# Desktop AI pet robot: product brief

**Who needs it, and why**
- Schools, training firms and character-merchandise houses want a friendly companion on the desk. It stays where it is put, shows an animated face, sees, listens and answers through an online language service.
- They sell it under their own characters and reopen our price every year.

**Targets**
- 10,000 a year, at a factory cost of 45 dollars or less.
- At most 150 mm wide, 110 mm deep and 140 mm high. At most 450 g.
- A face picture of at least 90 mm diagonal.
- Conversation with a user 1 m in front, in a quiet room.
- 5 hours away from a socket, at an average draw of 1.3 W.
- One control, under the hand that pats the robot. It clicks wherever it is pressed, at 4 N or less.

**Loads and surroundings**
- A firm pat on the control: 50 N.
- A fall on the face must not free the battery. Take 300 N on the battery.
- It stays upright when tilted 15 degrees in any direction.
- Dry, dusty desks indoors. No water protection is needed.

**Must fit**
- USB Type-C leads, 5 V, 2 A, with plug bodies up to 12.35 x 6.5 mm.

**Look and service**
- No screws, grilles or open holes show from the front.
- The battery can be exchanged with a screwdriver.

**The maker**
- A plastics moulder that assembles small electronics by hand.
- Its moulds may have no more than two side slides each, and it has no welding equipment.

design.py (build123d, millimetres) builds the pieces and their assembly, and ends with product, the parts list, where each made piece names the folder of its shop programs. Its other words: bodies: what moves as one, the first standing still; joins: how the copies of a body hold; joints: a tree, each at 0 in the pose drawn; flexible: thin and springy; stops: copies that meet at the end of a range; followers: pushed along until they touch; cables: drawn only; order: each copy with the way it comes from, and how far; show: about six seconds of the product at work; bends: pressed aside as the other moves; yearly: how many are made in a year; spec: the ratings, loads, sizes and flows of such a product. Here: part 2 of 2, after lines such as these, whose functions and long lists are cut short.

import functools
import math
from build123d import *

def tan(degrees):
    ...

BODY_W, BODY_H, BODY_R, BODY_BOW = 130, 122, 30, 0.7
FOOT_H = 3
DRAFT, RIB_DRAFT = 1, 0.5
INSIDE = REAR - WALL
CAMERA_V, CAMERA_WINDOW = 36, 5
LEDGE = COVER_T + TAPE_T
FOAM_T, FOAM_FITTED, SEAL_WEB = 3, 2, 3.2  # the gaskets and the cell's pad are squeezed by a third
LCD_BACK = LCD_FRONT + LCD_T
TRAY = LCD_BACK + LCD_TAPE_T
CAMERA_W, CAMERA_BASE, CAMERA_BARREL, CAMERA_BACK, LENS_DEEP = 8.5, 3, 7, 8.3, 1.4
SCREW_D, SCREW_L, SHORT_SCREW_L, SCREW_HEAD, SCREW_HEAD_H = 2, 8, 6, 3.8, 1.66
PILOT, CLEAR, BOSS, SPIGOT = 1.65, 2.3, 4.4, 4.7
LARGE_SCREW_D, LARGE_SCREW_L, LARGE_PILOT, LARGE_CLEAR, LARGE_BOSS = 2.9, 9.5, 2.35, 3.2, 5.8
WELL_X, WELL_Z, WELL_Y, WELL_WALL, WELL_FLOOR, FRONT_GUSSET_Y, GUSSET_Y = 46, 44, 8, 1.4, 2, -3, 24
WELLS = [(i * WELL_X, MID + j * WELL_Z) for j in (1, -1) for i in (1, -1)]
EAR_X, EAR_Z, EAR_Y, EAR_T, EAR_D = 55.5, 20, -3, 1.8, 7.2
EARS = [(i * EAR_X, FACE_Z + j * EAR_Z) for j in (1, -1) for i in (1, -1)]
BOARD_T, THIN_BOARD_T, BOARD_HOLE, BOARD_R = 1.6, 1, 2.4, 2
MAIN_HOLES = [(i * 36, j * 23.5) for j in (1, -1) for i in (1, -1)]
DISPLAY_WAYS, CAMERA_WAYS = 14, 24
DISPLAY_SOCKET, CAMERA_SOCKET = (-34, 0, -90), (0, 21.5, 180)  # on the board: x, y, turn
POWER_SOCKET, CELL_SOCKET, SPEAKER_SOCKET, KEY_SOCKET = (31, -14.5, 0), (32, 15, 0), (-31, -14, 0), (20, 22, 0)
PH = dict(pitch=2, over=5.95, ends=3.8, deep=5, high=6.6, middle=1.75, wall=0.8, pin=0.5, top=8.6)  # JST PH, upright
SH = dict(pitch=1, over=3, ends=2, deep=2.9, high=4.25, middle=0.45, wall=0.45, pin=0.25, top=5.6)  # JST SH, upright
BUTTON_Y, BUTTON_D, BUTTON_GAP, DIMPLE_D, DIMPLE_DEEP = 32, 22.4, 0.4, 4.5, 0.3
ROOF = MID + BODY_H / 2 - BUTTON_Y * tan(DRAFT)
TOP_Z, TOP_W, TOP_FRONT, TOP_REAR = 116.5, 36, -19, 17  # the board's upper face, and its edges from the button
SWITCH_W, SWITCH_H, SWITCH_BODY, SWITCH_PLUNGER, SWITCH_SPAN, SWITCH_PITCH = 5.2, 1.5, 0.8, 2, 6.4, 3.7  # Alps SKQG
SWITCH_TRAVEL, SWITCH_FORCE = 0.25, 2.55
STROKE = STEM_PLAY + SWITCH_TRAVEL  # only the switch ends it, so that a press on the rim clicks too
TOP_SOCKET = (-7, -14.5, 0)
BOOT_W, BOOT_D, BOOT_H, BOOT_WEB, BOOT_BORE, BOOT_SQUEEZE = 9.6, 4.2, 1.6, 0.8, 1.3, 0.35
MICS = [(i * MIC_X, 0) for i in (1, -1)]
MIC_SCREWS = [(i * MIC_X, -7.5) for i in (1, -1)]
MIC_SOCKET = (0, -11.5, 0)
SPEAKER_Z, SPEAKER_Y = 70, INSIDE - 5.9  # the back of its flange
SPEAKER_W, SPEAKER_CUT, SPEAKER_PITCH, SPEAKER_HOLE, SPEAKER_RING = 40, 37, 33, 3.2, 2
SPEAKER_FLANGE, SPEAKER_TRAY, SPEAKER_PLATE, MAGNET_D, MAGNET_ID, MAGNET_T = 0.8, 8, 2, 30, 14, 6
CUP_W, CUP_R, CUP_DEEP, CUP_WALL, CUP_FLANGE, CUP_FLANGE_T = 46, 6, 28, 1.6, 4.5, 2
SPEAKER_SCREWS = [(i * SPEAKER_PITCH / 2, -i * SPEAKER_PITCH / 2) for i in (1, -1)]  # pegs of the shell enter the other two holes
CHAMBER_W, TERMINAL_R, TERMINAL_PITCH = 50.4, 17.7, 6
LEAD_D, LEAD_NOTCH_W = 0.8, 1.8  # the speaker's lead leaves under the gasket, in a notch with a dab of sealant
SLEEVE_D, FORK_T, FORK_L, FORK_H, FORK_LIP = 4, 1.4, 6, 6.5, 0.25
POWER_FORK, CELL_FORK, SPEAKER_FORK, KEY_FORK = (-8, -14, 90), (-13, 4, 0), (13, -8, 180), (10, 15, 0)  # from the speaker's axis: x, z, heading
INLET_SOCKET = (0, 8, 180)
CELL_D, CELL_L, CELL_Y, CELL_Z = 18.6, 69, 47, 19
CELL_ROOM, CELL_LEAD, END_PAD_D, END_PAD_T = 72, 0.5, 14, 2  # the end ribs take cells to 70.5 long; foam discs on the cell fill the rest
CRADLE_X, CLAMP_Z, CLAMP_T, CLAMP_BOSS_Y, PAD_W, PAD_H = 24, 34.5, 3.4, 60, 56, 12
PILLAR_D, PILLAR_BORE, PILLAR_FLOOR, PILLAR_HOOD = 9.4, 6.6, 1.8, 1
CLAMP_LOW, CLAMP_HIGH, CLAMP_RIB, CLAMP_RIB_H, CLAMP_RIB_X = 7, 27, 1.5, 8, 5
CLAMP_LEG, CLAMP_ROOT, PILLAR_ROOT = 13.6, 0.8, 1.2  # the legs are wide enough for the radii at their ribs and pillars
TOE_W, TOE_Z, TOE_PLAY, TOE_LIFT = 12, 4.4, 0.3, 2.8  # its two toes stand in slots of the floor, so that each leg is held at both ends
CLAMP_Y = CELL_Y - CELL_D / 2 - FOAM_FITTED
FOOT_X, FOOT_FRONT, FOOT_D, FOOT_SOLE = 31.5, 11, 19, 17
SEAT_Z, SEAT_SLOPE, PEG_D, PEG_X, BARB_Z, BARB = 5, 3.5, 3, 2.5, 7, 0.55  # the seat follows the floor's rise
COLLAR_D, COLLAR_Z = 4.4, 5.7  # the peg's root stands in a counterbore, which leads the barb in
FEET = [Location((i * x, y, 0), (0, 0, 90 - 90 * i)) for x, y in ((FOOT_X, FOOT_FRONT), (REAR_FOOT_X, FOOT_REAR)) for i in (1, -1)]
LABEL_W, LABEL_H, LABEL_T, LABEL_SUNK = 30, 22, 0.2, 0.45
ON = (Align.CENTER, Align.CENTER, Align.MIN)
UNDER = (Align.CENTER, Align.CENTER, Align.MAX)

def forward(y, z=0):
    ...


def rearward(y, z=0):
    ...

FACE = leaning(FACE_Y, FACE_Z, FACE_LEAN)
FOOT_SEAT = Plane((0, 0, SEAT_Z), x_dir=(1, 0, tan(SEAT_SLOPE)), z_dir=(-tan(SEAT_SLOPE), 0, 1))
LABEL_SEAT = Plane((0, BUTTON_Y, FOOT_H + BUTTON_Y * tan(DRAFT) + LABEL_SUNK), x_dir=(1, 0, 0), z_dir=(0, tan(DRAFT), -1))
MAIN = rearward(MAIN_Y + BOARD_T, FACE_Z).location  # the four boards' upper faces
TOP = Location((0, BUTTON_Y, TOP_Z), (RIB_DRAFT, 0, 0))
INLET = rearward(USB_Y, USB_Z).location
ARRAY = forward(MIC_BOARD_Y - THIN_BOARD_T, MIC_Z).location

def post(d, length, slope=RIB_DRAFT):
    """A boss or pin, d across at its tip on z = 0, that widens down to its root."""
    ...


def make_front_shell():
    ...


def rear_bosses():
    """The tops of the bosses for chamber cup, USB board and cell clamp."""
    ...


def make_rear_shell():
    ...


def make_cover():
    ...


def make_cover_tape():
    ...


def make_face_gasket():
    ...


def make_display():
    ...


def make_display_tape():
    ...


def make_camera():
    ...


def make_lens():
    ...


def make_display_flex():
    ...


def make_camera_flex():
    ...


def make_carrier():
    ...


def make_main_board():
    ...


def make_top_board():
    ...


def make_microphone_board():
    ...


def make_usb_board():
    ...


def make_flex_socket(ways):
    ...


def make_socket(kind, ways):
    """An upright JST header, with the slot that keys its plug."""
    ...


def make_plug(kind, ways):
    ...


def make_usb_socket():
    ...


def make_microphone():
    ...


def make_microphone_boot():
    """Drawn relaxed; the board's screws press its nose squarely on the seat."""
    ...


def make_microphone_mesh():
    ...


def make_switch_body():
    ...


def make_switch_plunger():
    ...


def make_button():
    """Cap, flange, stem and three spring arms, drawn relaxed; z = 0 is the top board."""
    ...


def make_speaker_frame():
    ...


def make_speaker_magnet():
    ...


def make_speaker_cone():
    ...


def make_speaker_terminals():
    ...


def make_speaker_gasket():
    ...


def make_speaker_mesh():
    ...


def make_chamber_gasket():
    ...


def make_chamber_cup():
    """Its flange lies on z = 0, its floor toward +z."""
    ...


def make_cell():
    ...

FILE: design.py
def make_cell_pad():
    with BuildPart() as pad:
        with BuildSketch():
            RectangleRounded(PAD_W, PAD_H, 2)
        extrude(amount=FOAM_T)
    return pad.part


def make_cell_end_pad():
    with BuildPart() as pad:
        Cylinder(END_PAD_D / 2, END_PAD_T, align=ON)
    return pad.part


def make_cell_clamp():
    """Its plate lies under z = 0 before the cell. Each ribbed leg stands with its toe in the floor, and is screwed to the rear wall through its pillar."""
    toe, low, high, up = (z - CELL_Z for z in (TOE_Z, CLAMP_LOW, CLAMP_HIGH, CLAMP_Z))
    reach = CLAMP_BOSS_Y - CLAMP_Y
    with BuildPart() as ribs:
        with BuildSketch(Plane.XY.offset(-CLAMP_T - CLAMP_RIB_H)):
            with Locations((CRADLE_X, low + 0.2), (-CRADLE_X, low + 0.2)):
                with GridLocations(2 * CLAMP_RIB_X, 0, 2, 1):
                    Rectangle(CLAMP_RIB, up + 1 - low, align=(Align.CENTER, Align.MIN))
        extrude(amount=CLAMP_RIB_H, taper=-RIB_DRAFT)
        with BuildSketch(Plane.YZ):  # deepest before the cell
            with Locations((0, -CLAMP_T)):
                Polygon((low, 0), (low, -CLAMP_RIB_H / 2), (low / 3, -CLAMP_RIB_H), (up / 3, -CLAMP_RIB_H), (up + 3, -CLAMP_RIB_H / 4), (up + 3, 0), align=None)
        extrude(amount=CELL_L, both=True, mode=Mode.INTERSECT)
    with BuildPart() as clamp:
        with BuildSketch() as outline:
            with Locations((0, low)):
                Rectangle(2 * CRADLE_X, high - low, align=(Align.CENTER, Align.MIN))
            with GridLocations(2 * CRADLE_X, 0, 2, 1):
                with Locations((0, low)):
                    Rectangle(CLAMP_LEG, up - low, align=(Align.CENTER, Align.MIN))
                with Locations((0, up)):
                    Circle(CLAMP_LEG / 2)
                with Locations((0, toe)):
                    RectangleRounded(TOE_W, -toe, 1, align=(Align.CENTER, Align.MIN))
            fillet(outline.vertices().filter_by_position(Axis.Y, high - 0.1, high + 0.1), 3)
        extrude(amount=-CLAMP_T)
        chamfer(clamp.edges().group_by(Axis.Y)[0].filter_by(Axis.X).group_by(Axis.Z)[0], 0.4)
        add(ribs.part)
        fillet(clamp.edges().filter_by(Axis.Y).filter_by_position(Axis.Z, -CLAMP_T - 0.1, -CLAMP_T + 0.1).group_by(SortBy.LENGTH)[-1], CLAMP_ROOT)
        pillars = (CRADLE_X, up, reach), (-CRADLE_X, up, reach)
        with Locations(*pillars):
            with Locations((0, 0, PILLAR_HOOD)):
                add(post(PILLAR_D, reach + PILLAR_HOOD, DRAFT))
        fillet(clamp.faces().filter_by(GeomType.CONE).group_by(Axis.Z)[-1].edges().group_by(Axis.Z)[0], PILLAR_ROOT)
        with Locations(*pillars):
            with Locations((0, 0, -PILLAR_FLOOR - 2)):
                add(post(PILLAR_BORE, reach, DRAFT), mode=Mode.SUBTRACT)
                Cone(PILLAR_BORE / 2, SCREW_HEAD / 2 + 0.3, 2, align=ON, mode=Mode.SUBTRACT)
            Cylinder(CLEAR / 2, PILLAR_FLOOR, align=UNDER, mode=Mode.SUBTRACT)
            Cylinder(SPIGOT / 2, PILLAR_HOOD, align=ON, mode=Mode.SUBTRACT)  # the hood comes down on its boss
            Box(SPIGOT, PILLAR_D, PILLAR_HOOD, align=(Align.CENTER, Align.MAX, Align.MIN), mode=Mode.SUBTRACT)
    return clamp.part


def make_foot():
    with BuildPart() as foot:
        with BuildSketch(Plane.XZ) as half:
            Polygon((0, 0), (FOOT_SOLE / 2, 0), (FOOT_D / 2, FOOT_H), (FOOT_D / 2, SEAT_Z + 1), (0, SEAT_Z + 1), align=None)
            fillet(half.vertices().group_by(Axis.Y)[0].sort_by(Axis.X)[-1], 0.6)
        revolve(axis=Axis.Z)
        split(bisect_by=FOOT_SEAT, keep=Keep.BOTTOM)
        with Locations((PEG_X, 0, COLLAR_Z)):
            Cylinder(COLLAR_D / 2, 2, align=UNDER)
        with Locations((PEG_X, 0, BARB_Z)):  # the barbed peg holds it, and clocks its sloping back
            Cylinder(PEG_D / 2, 3, align=UNDER)
            Cylinder(PEG_D / 2 + BARB, 0.4, align=ON)
            with Locations((0, 0, 0.4)):
                Cone(PEG_D / 2 + BARB, PEG_D / 2 - 0.4, 1.4, align=ON)
    return foot.part


def make_label():
    with BuildPart() as label:
        with BuildSketch():
            RectangleRounded(LABEL_W, LABEL_H, 2)
        extrude(amount=LABEL_T)
    return label.part


def make_screw(d, length):
    """A pan head screw for plastics; its head and tip grow with its thread."""
    k = d / SCREW_D
    head, high = k * SCREW_HEAD / 2, k * SCREW_HEAD_H
    with BuildPart() as screw:
        with BuildSketch(Plane.XZ):
            with BuildLine():
                Polyline((1.3 * k, high), (0, high), (0, -length), (0.1 * d, -length), (d / 2, 0.8 * d - length), (d / 2, 0), (head, 0), (head, 0.96 * k))
                TangentArc((head, 0.96 * k), (1.3 * k, high), tangent=(0, 1))
            make_face()
        revolve(axis=Axis.Z)
        with Locations((0, 0, high)):
            Box(d, 0.45 * k, 0.9 * k, align=UNDER, mode=Mode.SUBTRACT)
            Box(0.45 * k, d, 0.9 * k, align=UNDER, mode=Mode.SUBTRACT)
    return screw.part


def on_board(board, place):
    return board * Location(place[:2], place[2])


def under_board(board, place, thickness=BOARD_T):
    return board * Location((*place[:2], -thickness), (0, 180, 0)) * Rot(0, 0, place[2])


def in_face(deep, v=0):
    return FACE.location * Pos(0, v, -deep)


CHAMBER = forward(SPEAKER_Y, SPEAKER_Z).location
SPEAKER = rearward(SPEAKER_Y, SPEAKER_Z).location * Rot(0, 0, -90)  # its terminals lie toward the cup's notch
POWER_PLUGS = [under_board(INLET, INLET_SOCKET), on_board(MAIN, POWER_SOCKET)]
KEY_PLUG, CELL_PLUG, SPEAKER_PLUG = (on_board(MAIN, place) for place in (KEY_SOCKET, CELL_SOCKET, SPEAKER_SOCKET))
SWITCH_PLUG, MIC_PLUG = under_board(TOP, TOP_SOCKET, THIN_BOARD_T), on_board(ARRAY, MIC_SOCKET)
BOOTS = [under_board(ARRAY, (*place, 0), THIN_BOARD_T) for place in MICS]

if __name__ == "__main__":
    screw, short_screw, large_screw = make_screw(SCREW_D, SCREW_L), make_screw(SCREW_D, SHORT_SCREW_L), make_screw(LARGE_SCREW_D, LARGE_SCREW_L)
    foot, boot, mesh, microphone = make_foot(), make_microphone_boot(), make_microphone_mesh(), make_microphone()
    power_socket, power_plug, end_pad = make_socket(PH, 4), make_plug(PH, 4), make_cell_end_pad()
    assembly = Compound(children=[
        Location() * make_front_shell(),  # Front shell-1
        Location() * make_rear_shell(),  # Rear shell-1
        in_face(0) * make_cover(),  # Cover glass-1
        in_face(LEDGE) * make_cover_tape(),  # Cover tape-1
        in_face(LEDGE + FOAM_T) * make_face_gasket(),  # Face gasket-1
        in_face(LCD_BACK) * make_display(),  # Display-1
        in_face(TRAY) * make_display_tape(),  # Display tape-1
        Location() * make_display_flex(),  # Display flex-1
        in_face(CAMERA_BACK, CAMERA_V) * make_camera(),  # Camera-1
        in_face(LEDGE + LENS_DEEP, CAMERA_V) * make_lens(),  # Camera lens-1
        Location() * make_camera_flex(),  # Camera flex-1
        Location() * make_carrier(),  # Carrier-1
        MAIN * Pos(0, 0, -BOARD_T) * make_main_board(),  # Main board-1
        on_board(MAIN, DISPLAY_SOCKET) * make_flex_socket(DISPLAY_WAYS),  # Display socket-1
        on_board(MAIN, CAMERA_SOCKET) * make_flex_socket(CAMERA_WAYS),  # Camera socket-1
        *[place * power_socket for place in POWER_PLUGS],  # Power socket
        *[place * power_plug for place in POWER_PLUGS],  # Power plug
        KEY_PLUG * make_socket(SH, 6),  # Harness socket-1
        KEY_PLUG * make_plug(SH, 6),  # Harness plug-1
        CELL_PLUG * make_socket(PH, 3),  # Charge socket-1
        CELL_PLUG * make_plug(PH, 3),  # Charge plug-1
        SPEAKER_PLUG * make_socket(SH, 2),  # Audio socket-1
        SPEAKER_PLUG * make_plug(SH, 2),  # Audio plug-1
        TOP * Pos(0, 0, -THIN_BOARD_T) * make_top_board(),  # Top board-1
        TOP * make_switch_body(),  # Switch body-1
        TOP * make_switch_plunger(),  # Switch plunger-1
        SWITCH_PLUG * make_socket(SH, 2),  # Key socket-1
        SWITCH_PLUG * make_plug(SH, 2),  # Key plug-1
        Location((0, BUTTON_Y, TOP_Z)) * make_button(),  # Button-1
        ARRAY * Pos(0, 0, -THIN_BOARD_T) * make_microphone_board(),  # Microphone board-1
        *[on_board(ARRAY, (*place, 180)) * microphone for place in MICS],  # Microphone
        *[place * boot for place in BOOTS],  # Microphone boot
        *[place * Pos(0, 0, BOOT_H - BOOT_SQUEEZE) * mesh for place in BOOTS],  # Microphone mesh
        MIC_PLUG * make_socket(SH, 4),  # Array socket-1
        MIC_PLUG * make_plug(SH, 4),  # Array plug-1
        INLET * Pos(0, 0, -BOARD_T) * make_usb_board(),  # USB board-1
        INLET * make_usb_socket(),  # USB-C socket-1
        SPEAKER * make_speaker_frame(),  # Speaker frame-1
        SPEAKER * make_speaker_magnet(),  # Speaker magnet-1
        SPEAKER * make_speaker_cone(),  # Speaker cone-1
        SPEAKER * make_speaker_terminals(),  # Speaker terminals-1
        SPEAKER * Pos(0, 0, SPEAKER_RING) * make_speaker_gasket(),  # Speaker gasket-1
        forward(INSIDE, SPEAKER_Z).location * make_speaker_mesh(),  # Speaker mesh-1
        SPEAKER * make_chamber_gasket(),  # Chamber gasket-1
        CHAMBER * make_chamber_cup(),  # Chamber cup-1
        Location((0, CELL_Y, CELL_Z), (0, 90, 0)) * make_cell(),  # Cell-1
        *[Location((i * CELL_L / 2, CELL_Y, CELL_Z), (0, i * 90, 0)) * end_pad for i in (1, -1)],  # Cell end pad
        rearward(CLAMP_Y, CELL_Z).location * make_cell_pad(),  # Cell pad-1
        rearward(CLAMP_Y, CELL_Z).location * make_cell_clamp(),  # Cell clamp-1
        *[place * foot for place in FEET],  # Foot
        LABEL_SEAT.location * make_label(),  # Rating label-1
        *[rearward(EAR_Y + EAR_T).location * Pos(*place) * screw for place in EARS],  # Screw
        *[MAIN * Pos(*place) * screw for place in MAIN_HOLES],  # Screw
        *[boss * Pos(0, 0, t) * screw for boss, t in zip(rear_bosses(), [CUP_FLANGE_T] * 4 + [BOARD_T] * 2 + [PILLAR_FLOOR] * 2)],  # Screw
        *[ARRAY * Pos(*place) * short_screw for place in MIC_SCREWS],  # Short screw
        *[rearward(SPEAKER_Y + SPEAKER_FLANGE, SPEAKER_Z).location * Pos(-x, z) * large_screw for x, z in SPEAKER_SCREWS],  # Large screw
        *[rearward(WELL_Y + WELL_FLOOR).location * Pos(*place) * large_screw for place in WELLS],  # Large screw
    ])


def copies(name, first, last=None):
    return [f"{name}-{k}" for k in range(first, (last or first) + 1)]


def way(place, z=1):
    """The direction of a place's own z axis."""
    return [round(z * v, 4) for v in Plane(place).z_dir]


def mouths(place, kind, ways, z):
    """Where the wires leave (z = 1) or enter (z = -1) a plug, from pin 1 on."""
    return [[(place * Pos((k - (ways - 1) / 2) * kind["pitch"], kind["middle"], kind["top"])).position, way(place, z)] for k in range(ways)]


def held(place):
    """Where a sleeve enters and leaves its fork."""
    centre = CHAMBER * Location((*place[:2], CUP_DEEP + CUP_WALL + SLEEVE_D / 2 + 0.2), place[2])
    return [(centre * Pos(i * (FORK_L / 2 + 1), 0)).position for i in (-1, 1)]


def harness(d, colours, tails, route, ends):
    """Wires that come singly by their tails, run along the route as a bundle in a foam sleeve, and fan out to their ends."""
    points = [Vector(p) for p in (tails[0][-1][0], *route, ends[0][0])]
    bundle, across, rows = d / 2 / math.sin(math.pi / len(colours)), Vector(1, 0, 0), []
    for before, point, after in zip(points, points[1:], points[2:]):
        heading = ((point - before).normalized() + (after - point).normalized()).normalized()
        across = (across - heading * across.dot(heading)).normalized()
        rows.append((point, heading, across))

    def cable(size, finish, through):
        return {"d": size, "finish": finish, "through": [["body", [round(v, 2) for v in point], [round(v, 3) for v in heading]] for point, heading in through]}

    def strand(k):
        return [(point + across.rotate(Axis((0, 0, 0), heading), 360 * k / len(colours)) * bundle, heading) for point, heading, across in rows]

    return [*(cable(d, f"{colour} pvc", [*tails[k], *strand(k), ends[k]]) for k, colour in enumerate(colours)), cable(SLEEVE_D, "black foam", [row[:2] for row in rows])]


AHEAD, BEHIND, UP, DOWN, RIGHT, LEFT = [0, -1, 0], [0, 1, 0], [0, 0, 1], [0, 0, -1], [1, 0, 0], [-1, 0, 0]
OUT_OF_FACE = way(FACE.location)
WHITE, BLACK = "#f4f4f2 plastic", "black plastic"
DISPLAY = "4-inch IPS TFT display 480 x 320, ST7796 SPI, 3.3 V, 0.35 W with its backlight (four LEDs in series, 20 mA), 14-way flex"
CAMERA = "camera module OV2640, 2 MP fixed focus, 8.5 x 8.5, 2.8 V 0.13 W, with 24-way flex"
LOUDSPEAKER = "full-range loudspeaker 40 x 40 x 18, 4 ohm, 3 W, with its lead soldered on"
SWITCH = f"tactile switch Alps SKQG 5.2 x 5.2 x 1.5, surface mount, {SWITCH_FORCE} N"
SPEAKER_PARTS = ["Speaker frame-1", "Speaker magnet-1", "Speaker cone-1", "Speaker terminals-1"]
MAIN_SOCKETS = ["Display socket-1", "Camera socket-1", "Power socket-2", "Harness socket-1", "Charge socket-1", "Audio socket-1"]
SPEAKER_LEADS = [[((TERMINAL_R, SPEAKER_Y - SPEAKER_TRAY - 1.25, SPEAKER_Z + i * TERMINAL_PITCH / 2), RIGHT),
                  *(((x, y, SPEAKER_Z + i * LEAD_D / 2), heading) for x, y, heading in (
                      (CUP_W / 2 - 2.4, SPEAKER_Y - 3.2, BEHIND), (CUP_W / 2 + 0.4, SPEAKER_Y - LEAD_D / 2, RIGHT),
                      (CUP_W / 2 + CUP_FLANGE, SPEAKER_Y - LEAD_D / 2, RIGHT), (CUP_W / 2 + CUP_FLANGE + 4, SPEAKER_Y - 5, AHEAD)))] for i in (1, -1)]
CELL_LEADS = [[((1.5 - CELL_L / 2, CELL_Y + 1.5 * k, CELL_Z + CELL_D / 2), UP)] for k in (-1, 0, 1)]

product = {
    "name": "Desktop AI pet robot",
    "yearly": 10000,
    "pieces": {
        "Front shell": {"folder": "front_shell", "material": "ABS", "finish": WHITE},
        "Rear shell": {"folder": "rear_shell", "material": "ABS", "finish": WHITE},
        "Button": {"folder": "button", "material": "ABS", "finish": WHITE, "flexible": True},  # only its three arms flex
        "Carrier": {"folder": "carrier", "material": "ABS", "finish": BLACK},
        "Chamber cup": {"folder": "chamber_cup", "material": "ABS", "finish": BLACK},
        "Cell clamp": {"folder": "cell_clamp", "material": "ABS", "finish": BLACK},
        "Foot": {"folder": "foot", "material": "silicone", "finish": "#dcdcdc rubber"},
        "Microphone boot": {"folder": "microphone_boot", "material": "silicone", "finish": "dark grey rubber"},
        "Cover tape": {"folder": "cover_tape", "material": "foam", "finish": "#050505 foam"},
        "Face gasket": {"folder": "face_gasket", "material": "foam", "finish": "#050505 foam"},
        "Speaker gasket": {"folder": "speaker_gasket", "material": "foam", "finish": "black foam"},
        "Chamber gasket": {"folder": "chamber_gasket", "material": "foam", "finish": "black foam"},
        "Cell pad": {"folder": "cell_pad", "material": "foam", "finish": "black foam"},
        "Cell end pad": {"folder": "cell_end_pad", "material": "foam", "finish": "black foam"},
        "Speaker mesh": {"folder": "speaker_mesh", "material": "fabric", "finish": "dark grey fabric"},
        "Microphone mesh": {"folder": "microphone_mesh", "material": "fabric", "finish": "dark grey fabric"},
        "Display tape": {"folder": "display_tape", "material": "PET", "finish": BLACK},
        "Rating label": {"folder": "rating_label", "material": "PET", "finish": "light grey plastic"},
        "Main board": {"folder": "main_board", "material": "FR4", "finish": "green"},
        "Top board": {"folder": "top_board", "material": "FR4", "finish": "green"},
        "Microphone board": {"folder": "microphone_board", "material": "FR4", "finish": "green"},
        "USB board": {"folder": "usb_board", "material": "FR4", "finish": "green"},
        "Cover glass": {"bought": "tinted, chemically strengthened cover glass 105 x 88 x 1.1, ground edge", "material": "glass", "finish": "#050608 clear glass", "grams": 23},
        "Display": {"bought": DISPLAY, "material": "glass", "finish": "#161c30 plastic", "grams": 30},
        "Display flex": {"bought": DISPLAY, "material": "polyimide", "finish": "#b8651a plastic", "grams": 0.2, "flexible": True},
        "Camera": {"bought": CAMERA, "material": "plastic", "finish": "#2a2a2c plastic", "grams": 0.6},
        "Camera lens": {"bought": CAMERA, "material": "glass", "finish": "#05080e plastic", "grams": 0.01},
        "Camera flex": {"bought": CAMERA, "material": "polyimide", "finish": "#b8651a plastic", "grams": 0.15, "flexible": True},
        "Display socket": {"bought": "FPC connector Hirose FH12-14S-0.5SH, 0.5 A", "material": "plastic", "finish": "beige plastic", "grams": 0.2},
        "Camera socket": {"bought": "FPC connector Hirose FH12-24S-0.5SH, 0.5 A", "material": "plastic", "finish": "beige plastic", "grams": 0.3},
        "Power socket": {"bought": "header JST B4B-PH-SM4-TB, 2 A", "material": "plastic", "finish": "beige plastic", "grams": 0.4},
        "Power plug": {"bought": "keyed plug JST PHR-4, 2 A", "material": "PA6", "finish": "white plastic", "grams": 0.3},
        "Charge socket": {"bought": "header JST B3B-PH-SM4-TB, 2 A", "material": "plastic", "finish": "beige plastic", "grams": 0.3},
        "Charge plug": {"bought": "keyed plug JST PHR-3, 2 A", "material": "PA6", "finish": "white plastic", "grams": 0.2},
        "Harness socket": {"bought": "header JST BM06B-SRSS-TB, 1 A", "material": "plastic", "finish": "beige plastic", "grams": 0.15},
        "Harness plug": {"bought": "keyed plug JST SHR-06V-S, 1 A", "material": "PA6", "finish": "white plastic", "grams": 0.1},
        "Audio socket": {"bought": "header JST BM02B-SRSS-TB, 1 A", "material": "plastic", "finish": "beige plastic", "grams": 0.07},
        "Audio plug": {"bought": "keyed plug JST SHR-02V-S, 1 A", "material": "PA6", "finish": "white plastic", "grams": 0.05},
        "Key socket": {"bought": "header JST BM02B-SRSS-TB, two ways, 1 A", "material": "plastic", "finish": "beige plastic", "grams": 0.07},
        "Key plug": {"bought": "keyed plug JST SHR-02V-S, two ways, 1 A", "material": "PA6", "finish": "white plastic", "grams": 0.05},
        "Array socket": {"bought": "header JST BM04B-SRSS-TB, 1 A", "material": "plastic", "finish": "beige plastic", "grams": 0.11},
        "Array plug": {"bought": "keyed plug JST SHR-04V-S, 1 A", "material": "PA6", "finish": "white plastic", "grams": 0.07},
        "USB-C socket": {"bought": "USB Type-C receptacle, 16 pins, upright, 9.3 high, 5 V 3 A", "material": "stainless steel", "finish": "stainless steel", "grams": 0.8},
        "Microphone": {"bought": "MEMS microphone SPH0641LU4H-1, PDM, bottom port, 3.3 V", "material": "brass", "finish": "nickel", "grams": 0.03},
        "Switch body": {"bought": SWITCH, "material": "pa6", "finish": BLACK, "grams": 0.06},
        "Switch plunger": {"bought": SWITCH, "material": "pom", "finish": "grey plastic", "grams": 0.005},
        "Speaker frame": {"bought": LOUDSPEAKER, "material": "zinc steel", "finish": "zinc steel", "grams": 27},
        "Speaker magnet": {"bought": LOUDSPEAKER, "material": "hard ferrite", "finish": "black ferrite", "grams": 16},
        "Speaker cone": {"bought": LOUDSPEAKER, "material": "paper", "finish": "black paper", "grams": 0.8, "flexible": True},
        "Speaker terminals": {"bought": LOUDSPEAKER, "material": "tinned brass on fibre board", "finish": "tin", "grams": 0.38},
        "Cell": {"bought": "lithium-ion cell 18650, 3.7 V 2600 mAh, with protection board, thermistor and three leads", "material": "steel can in sleeve", "finish": "#1560c0 plastic", "grams": 47},
        "Screw": {"bought": f"TAPPING {SCREW_D}x{SCREW_L}"},
        "Short screw": {"bought": f"TAPPING {SCREW_D}x{SHORT_SCREW_L}"},
        "Large screw": {"bought": f"TAPPING {LARGE_SCREW_D}x{LARGE_SCREW_L}"},
    },
    "bodies": {"body": ["Rear shell-1", "Front shell-1"], "button": ["Button-1"], "plunger": ["Switch plunger-1"]},
    "joins": [
        ["Display tape-1", "Carrier-1", "glue"], ["Display-1", "Display tape-1", "glue"],
        *[[mesh, "Rear shell-1", "glue"] for mesh in copies("Microphone mesh", 1, 2)],
        *[[pad, "Cell-1", "glue"] for pad in copies("Cell end pad", 1, 2)],
        ["Cover tape-1", "Front shell-1", "glue"], ["Cover glass-1", "Cover tape-1", "glue"], ["Face gasket-1", "Cover tape-1", "glue"],
        ["Speaker mesh-1", "Rear shell-1", "glue"], ["Speaker gasket-1", "Speaker cone-1", "glue"], ["Chamber gasket-1", "Chamber cup-1", "glue"],
        ["Cell pad-1", "Cell clamp-1", "glue"], ["Rating label-1", "Rear shell-1", "glue"], ["Camera-1", "Carrier-1", "glue"],
        *[[foot, "Rear shell-1", "snap"] for foot in copies("Foot", 1, 4)],
        *[[boot, "Microphone board-1", "snap"] for boot in copies("Microphone boot", 1, 2)],
        *[[socket, "Main board-1", "solder"] for socket in MAIN_SOCKETS],
        *[[part, "Top board-1", "solder"] for part in ("Switch body-1", "Key socket-1")],
        *[[part, "Microphone board-1", "solder"] for part in ("Array socket-1", "Microphone-1", "Microphone-2")],
        *[[part, "USB board-1", "solder"] for part in ("USB-C socket-1", "Power socket-1")],
        # The plugs hold by their friction locks and the flexes by their sockets' flaps
        *[[socket.replace("socket", "plug"), socket, "press"] for socket in (*MAIN_SOCKETS[2:], "Power socket-1", "Key socket-1", "Array socket-1")],
    ],
    "joints": [
        {"name": "press", "type": "slide", "on": "body", "moves": "button", "at": [0, BUTTON_Y, ROOF], "axis": DOWN, "range": [0, STROKE]},
        {"name": "click", "type": "slide", "on": "body", "moves": "plunger", "at": [0, BUTTON_Y, TOP_Z + SWITCH_H], "axis": way(TOP, -1), "range": [0, SWITCH_TRAVEL]},
    ],
    "stops": [{"joint": "press", "at": 0, "between": ["Button-1", "Rear shell-1"]}, {"joint": "press", "at": STROKE, "between": ["Button-1", "Switch plunger-1"]}],
    "followers": [{"joint": "click", "between": ["Switch plunger-1", "Button-1"], "toward": -1}],
    "bends": [["Button-1", "Top board-1"]],

    # Rails: VBUS, 5 V 2 A from the USB-C socket through a resettable fuse; VBAT, 3.7 V from the protected cell through a resettable fuse
    #   (holds 1.5 A, trips at 3 A), charged at 0.3 A; VSYS, 3.3 to 4.7 V 1.2 A from whichever is higher; 3.3 V 0.6 A from the step-down converter;
    #   2.8 V and 1.2 V, 50 mA each, for the camera; 12.6 V at a regulated 20 mA for the backlight, from the step-up driver U8 on VSYS.
    # Display (3.3 V, SPI, and its backlight): its flex to J5. Camera (2.8 and 1.2 V, parallel): its flex to J6.
    # Speaker (amplifier U6 on VSYS, 0.7 A): pair to J3. Microphones (3.3 V, PDM): four wires, and button: two wires, in one harness to J4.
    # USB board: four wires to J1, pin 1 to pin 1. Cell and thermistor: three wires to J2.
    # There is no motor and no stop button. The button works the on/off controller U9, which switches the 3.3 V rail and all that hangs on it:
    #   held for 2 s it turns the unit on or off, and held for 10 s it cuts the rail even if the firmware hangs.
    # Each harness lies in a fork of the chamber cup; the loop from there to its plug lets the shells part by 60 mm
    "cables": [
        *harness(1.2, ("red", "green", "white", "black"), [[row] for row in mouths(POWER_PLUGS[0], PH, 4, 1)],
                 [(-1, 46, 32), (-5, 38, 37), (-8, 36.5, 45), *held(POWER_FORK), (-10, 32, 66), (-19, 26, 71), (-32, 25, 71), (-44, 26, 64), (-48, 28, 52), (-41, 30, 44), (-32, 28, 48), (-31, 21, 55)],
                 mouths(POWER_PLUGS[1], PH, 4, -1)),
        *harness(1.2, ("red", "yellow", "black"), CELL_LEADS,
                 [(-34, 47, 40), (-34, 47, 56), (-32, 43, 68), (-25, 37.5, 73.5), *held(CELL_FORK), (0, 34.5, 73), (13, 30, 71), (23, 24, 75), (18, 18, 83), (4, 19, 84), (-10, 24, 83), (-22, 26, 84), (-30, 21, 86)],
                 mouths(CELL_PLUG, PH, 3, -1)),
        *harness(LEAD_D, ("black", "red"), SPEAKER_LEADS,
                 [(31, 55, 68), (30, 45, 65), (25, 38, 62.5), *held(SPEAKER_FORK), (3, 33, 58), (0, 28, 47), (7, 23, 35), (22, 20, 30), (36, 22, 36), (38, 23, 48), (32, 18, 55)],
                 mouths(SPEAKER_PLUG, SH, 2, -1)),
        *harness(0.7, ("red", "black", "yellow", "green", "blue", "black"),
                 [*([row] for row in mouths(MIC_PLUG, SH, 4, 1)), *([row, (row[0] + Vector(0, 12, -5), BEHIND)] for row in mouths(SWITCH_PLUG, SH, 2, 1))],
                 [(-4, 39, 99), (-2, 36.5, 89), *held(KEY_FORK), (25, 35, 85), (36, 30, 89), (35, 24, 99), (22, 22, 101), (6, 23, 97), (-9, 22, 94), (-18, 17, 92)],
                 mouths(KEY_PLUG, SH, 6, -1)),
    ],
    "order": [
        {"put": ["Front shell-1"]},
        {"put": ["Cover tape-1"], "from": OUT_OF_FACE, "travel": 10},
        {"put": ["Cover glass-1"], "from": OUT_OF_FACE, "travel": 10},
        {"put": ["Face gasket-1"], "from": BEHIND, "travel": 45},
        {"group": "tray", "steps": [
            {"put": ["Carrier-1"]},
            {"put": ["Display tape-1"], "from": AHEAD, "travel": 25},
            {"put": ["Display-1", "Display flex-1"], "from": AHEAD, "travel": 25},
            {"put": ["Camera-1", "Camera lens-1", "Camera flex-1"], "path": [[0, -5, 0], [0, 0, 30]]}]},
        {"put": ["@tray"], "from": BEHIND, "travel": 45},
        {"put": copies("Screw", 1, 4), "from": BEHIND, "travel": 30},
        {"group": "main board", "steps": [{"put": ["Main board-1"]}, {"put": MAIN_SOCKETS, "from": BEHIND, "travel": 10}]},
        {"put": ["@main board"], "from": BEHIND, "travel": 30},  # the flexes are folded round it afterwards and locked in
        {"put": copies("Screw", 5, 8), "from": BEHIND, "travel": 30},
        {"group": "rear half", "steps": [
            {"put": ["Rear shell-1"]},
            {"put": [*copies("Foot", 1, 4), "Rating label-1"], "from": DOWN, "travel": 10},  # now, while each barb can be seen to come through
            {"put": ["Button-1"], "path": [[0, 0, -3.2], [0, -60, 0]]},
            {"group": "top board", "steps": [
                {"put": ["Top board-1"]},
                {"put": ["Key socket-1"], "from": way(TOP, -1), "travel": 10},
                {"put": ["Switch body-1", "Switch plunger-1"], "from": way(TOP), "travel": 10},
                {"put": ["Key plug-1"], "from": way(TOP, -1), "travel": 10}]},
            {"put": ["@top board"], "from": [0, -1, -tan(RIB_DRAFT)], "travel": 60},
            {"put": copies("Microphone mesh", 1, 2), "from": AHEAD, "travel": 85},
            {"group": "microphones", "steps": [
                {"put": ["Microphone board-1"]},
                {"put": ["Microphone-1", "Microphone-2", "Array socket-1"], "from": AHEAD, "travel": 10},
                {"put": copies("Microphone boot", 1, 2), "from": BEHIND, "travel": 10}]},
            {"put": ["@microphones"], "from": AHEAD, "travel": 85},
            {"put": copies("Short screw", 1, 2), "from": AHEAD, "travel": 85},
            {"put": ["Array plug-1"], "from": AHEAD, "travel": 75},
            {"group": "inlet", "steps": [
                {"put": ["USB board-1"]},
                {"put": ["USB-C socket-1"], "from": BEHIND, "travel": 10},
                {"put": ["Power socket-1"], "from": AHEAD, "travel": 10}]},
            {"put": ["@inlet"], "from": AHEAD, "travel": 85},
            {"put": copies("Screw", 13, 14), "from": AHEAD, "travel": 85},
            {"put": ["Power plug-1"], "from": AHEAD, "travel": 70},
            {"put": ["Speaker mesh-1"], "from": AHEAD, "travel": 85},
            {"group": "chamber", "steps": [  # built on the bench; the speaker comes with lead and plug, and the gasket is stuck over the lead in its notch
                {"put": ["Chamber cup-1"]},
                {"put": SPEAKER_PARTS, "from": BEHIND, "travel": 25},
                {"put": copies("Large screw", 1, 2), "from": BEHIND, "travel": 15},
                {"put": ["Speaker gasket-1", "Chamber gasket-1"], "from": BEHIND, "travel": 10}]},
            {"put": ["@chamber"], "from": AHEAD, "travel": 85},
            {"put": copies("Screw", 9, 12), "from": AHEAD, "travel": 85},
            {"group": "cell", "steps": [{"put": ["Cell-1"]}, {"put": ["Cell end pad-1"], "from": RIGHT, "travel": 10}, {"put": ["Cell end pad-2"], "from": LEFT, "travel": 10}]},
            {"put": ["@cell"], "from": AHEAD, "travel": 65},
            {"group": "clamp", "steps": [{"put": ["Cell clamp-1"]}, {"put": ["Cell pad-1"], "from": BEHIND, "travel": 40}]},
            {"put": ["@clamp"], "path": [[0, 0, TOE_LIFT], [0, -75, 0]]},
            {"put": copies("Screw", 15, 16), "from": AHEAD, "travel": 85}]},
        # The sleeves are pushed into their forks. The rear half stands on its feet 60 mm behind the front half in its nest, and these plugs go in, the cell's last
        {"put": ["Power plug-2", "Harness plug-1", "Audio plug-1", "Charge plug-1"], "from": BEHIND, "travel": 20},
        {"put": ["@rear half"], "from": BEHIND, "travel": 60},
        {"put": copies("Large screw", 3, 6), "from": BEHIND, "travel": 85},
    ],
    "show": [
        {"move": {"press": STROKE}, "seconds": 0.7}, {"move": {"press": 0}, "seconds": 0.5}, {"light": True, "seconds": 2.5},
        {"move": {"press": STROKE}, "seconds": 0.7}, {"move": {"press": 0}, "seconds": 0.5}, {"light": True, "seconds": 1.2},
    ],
    "spec": {
        "size": [BODY_W, 97, FOOT_H + BODY_H],
        "grams": 365,
        "volts": 5, "watts": 1.3, "run_hours": 5,
        "work": [{"drive": "press", "by": "finger", "out": "click", "travel": SWITCH_TRAVEL, "newtons": SWITCH_FORCE}],
        "loads": [{"on": "Button-1", "newtons": 50, "way": DOWN},  # a firm pat
                  {"on": "Cell clamp-1", "newtons": 300, "way": AHEAD, "at": [0, CLAMP_Y, CELL_Z]}],  # the cell, through its pad, in a fall on the face
    },
}
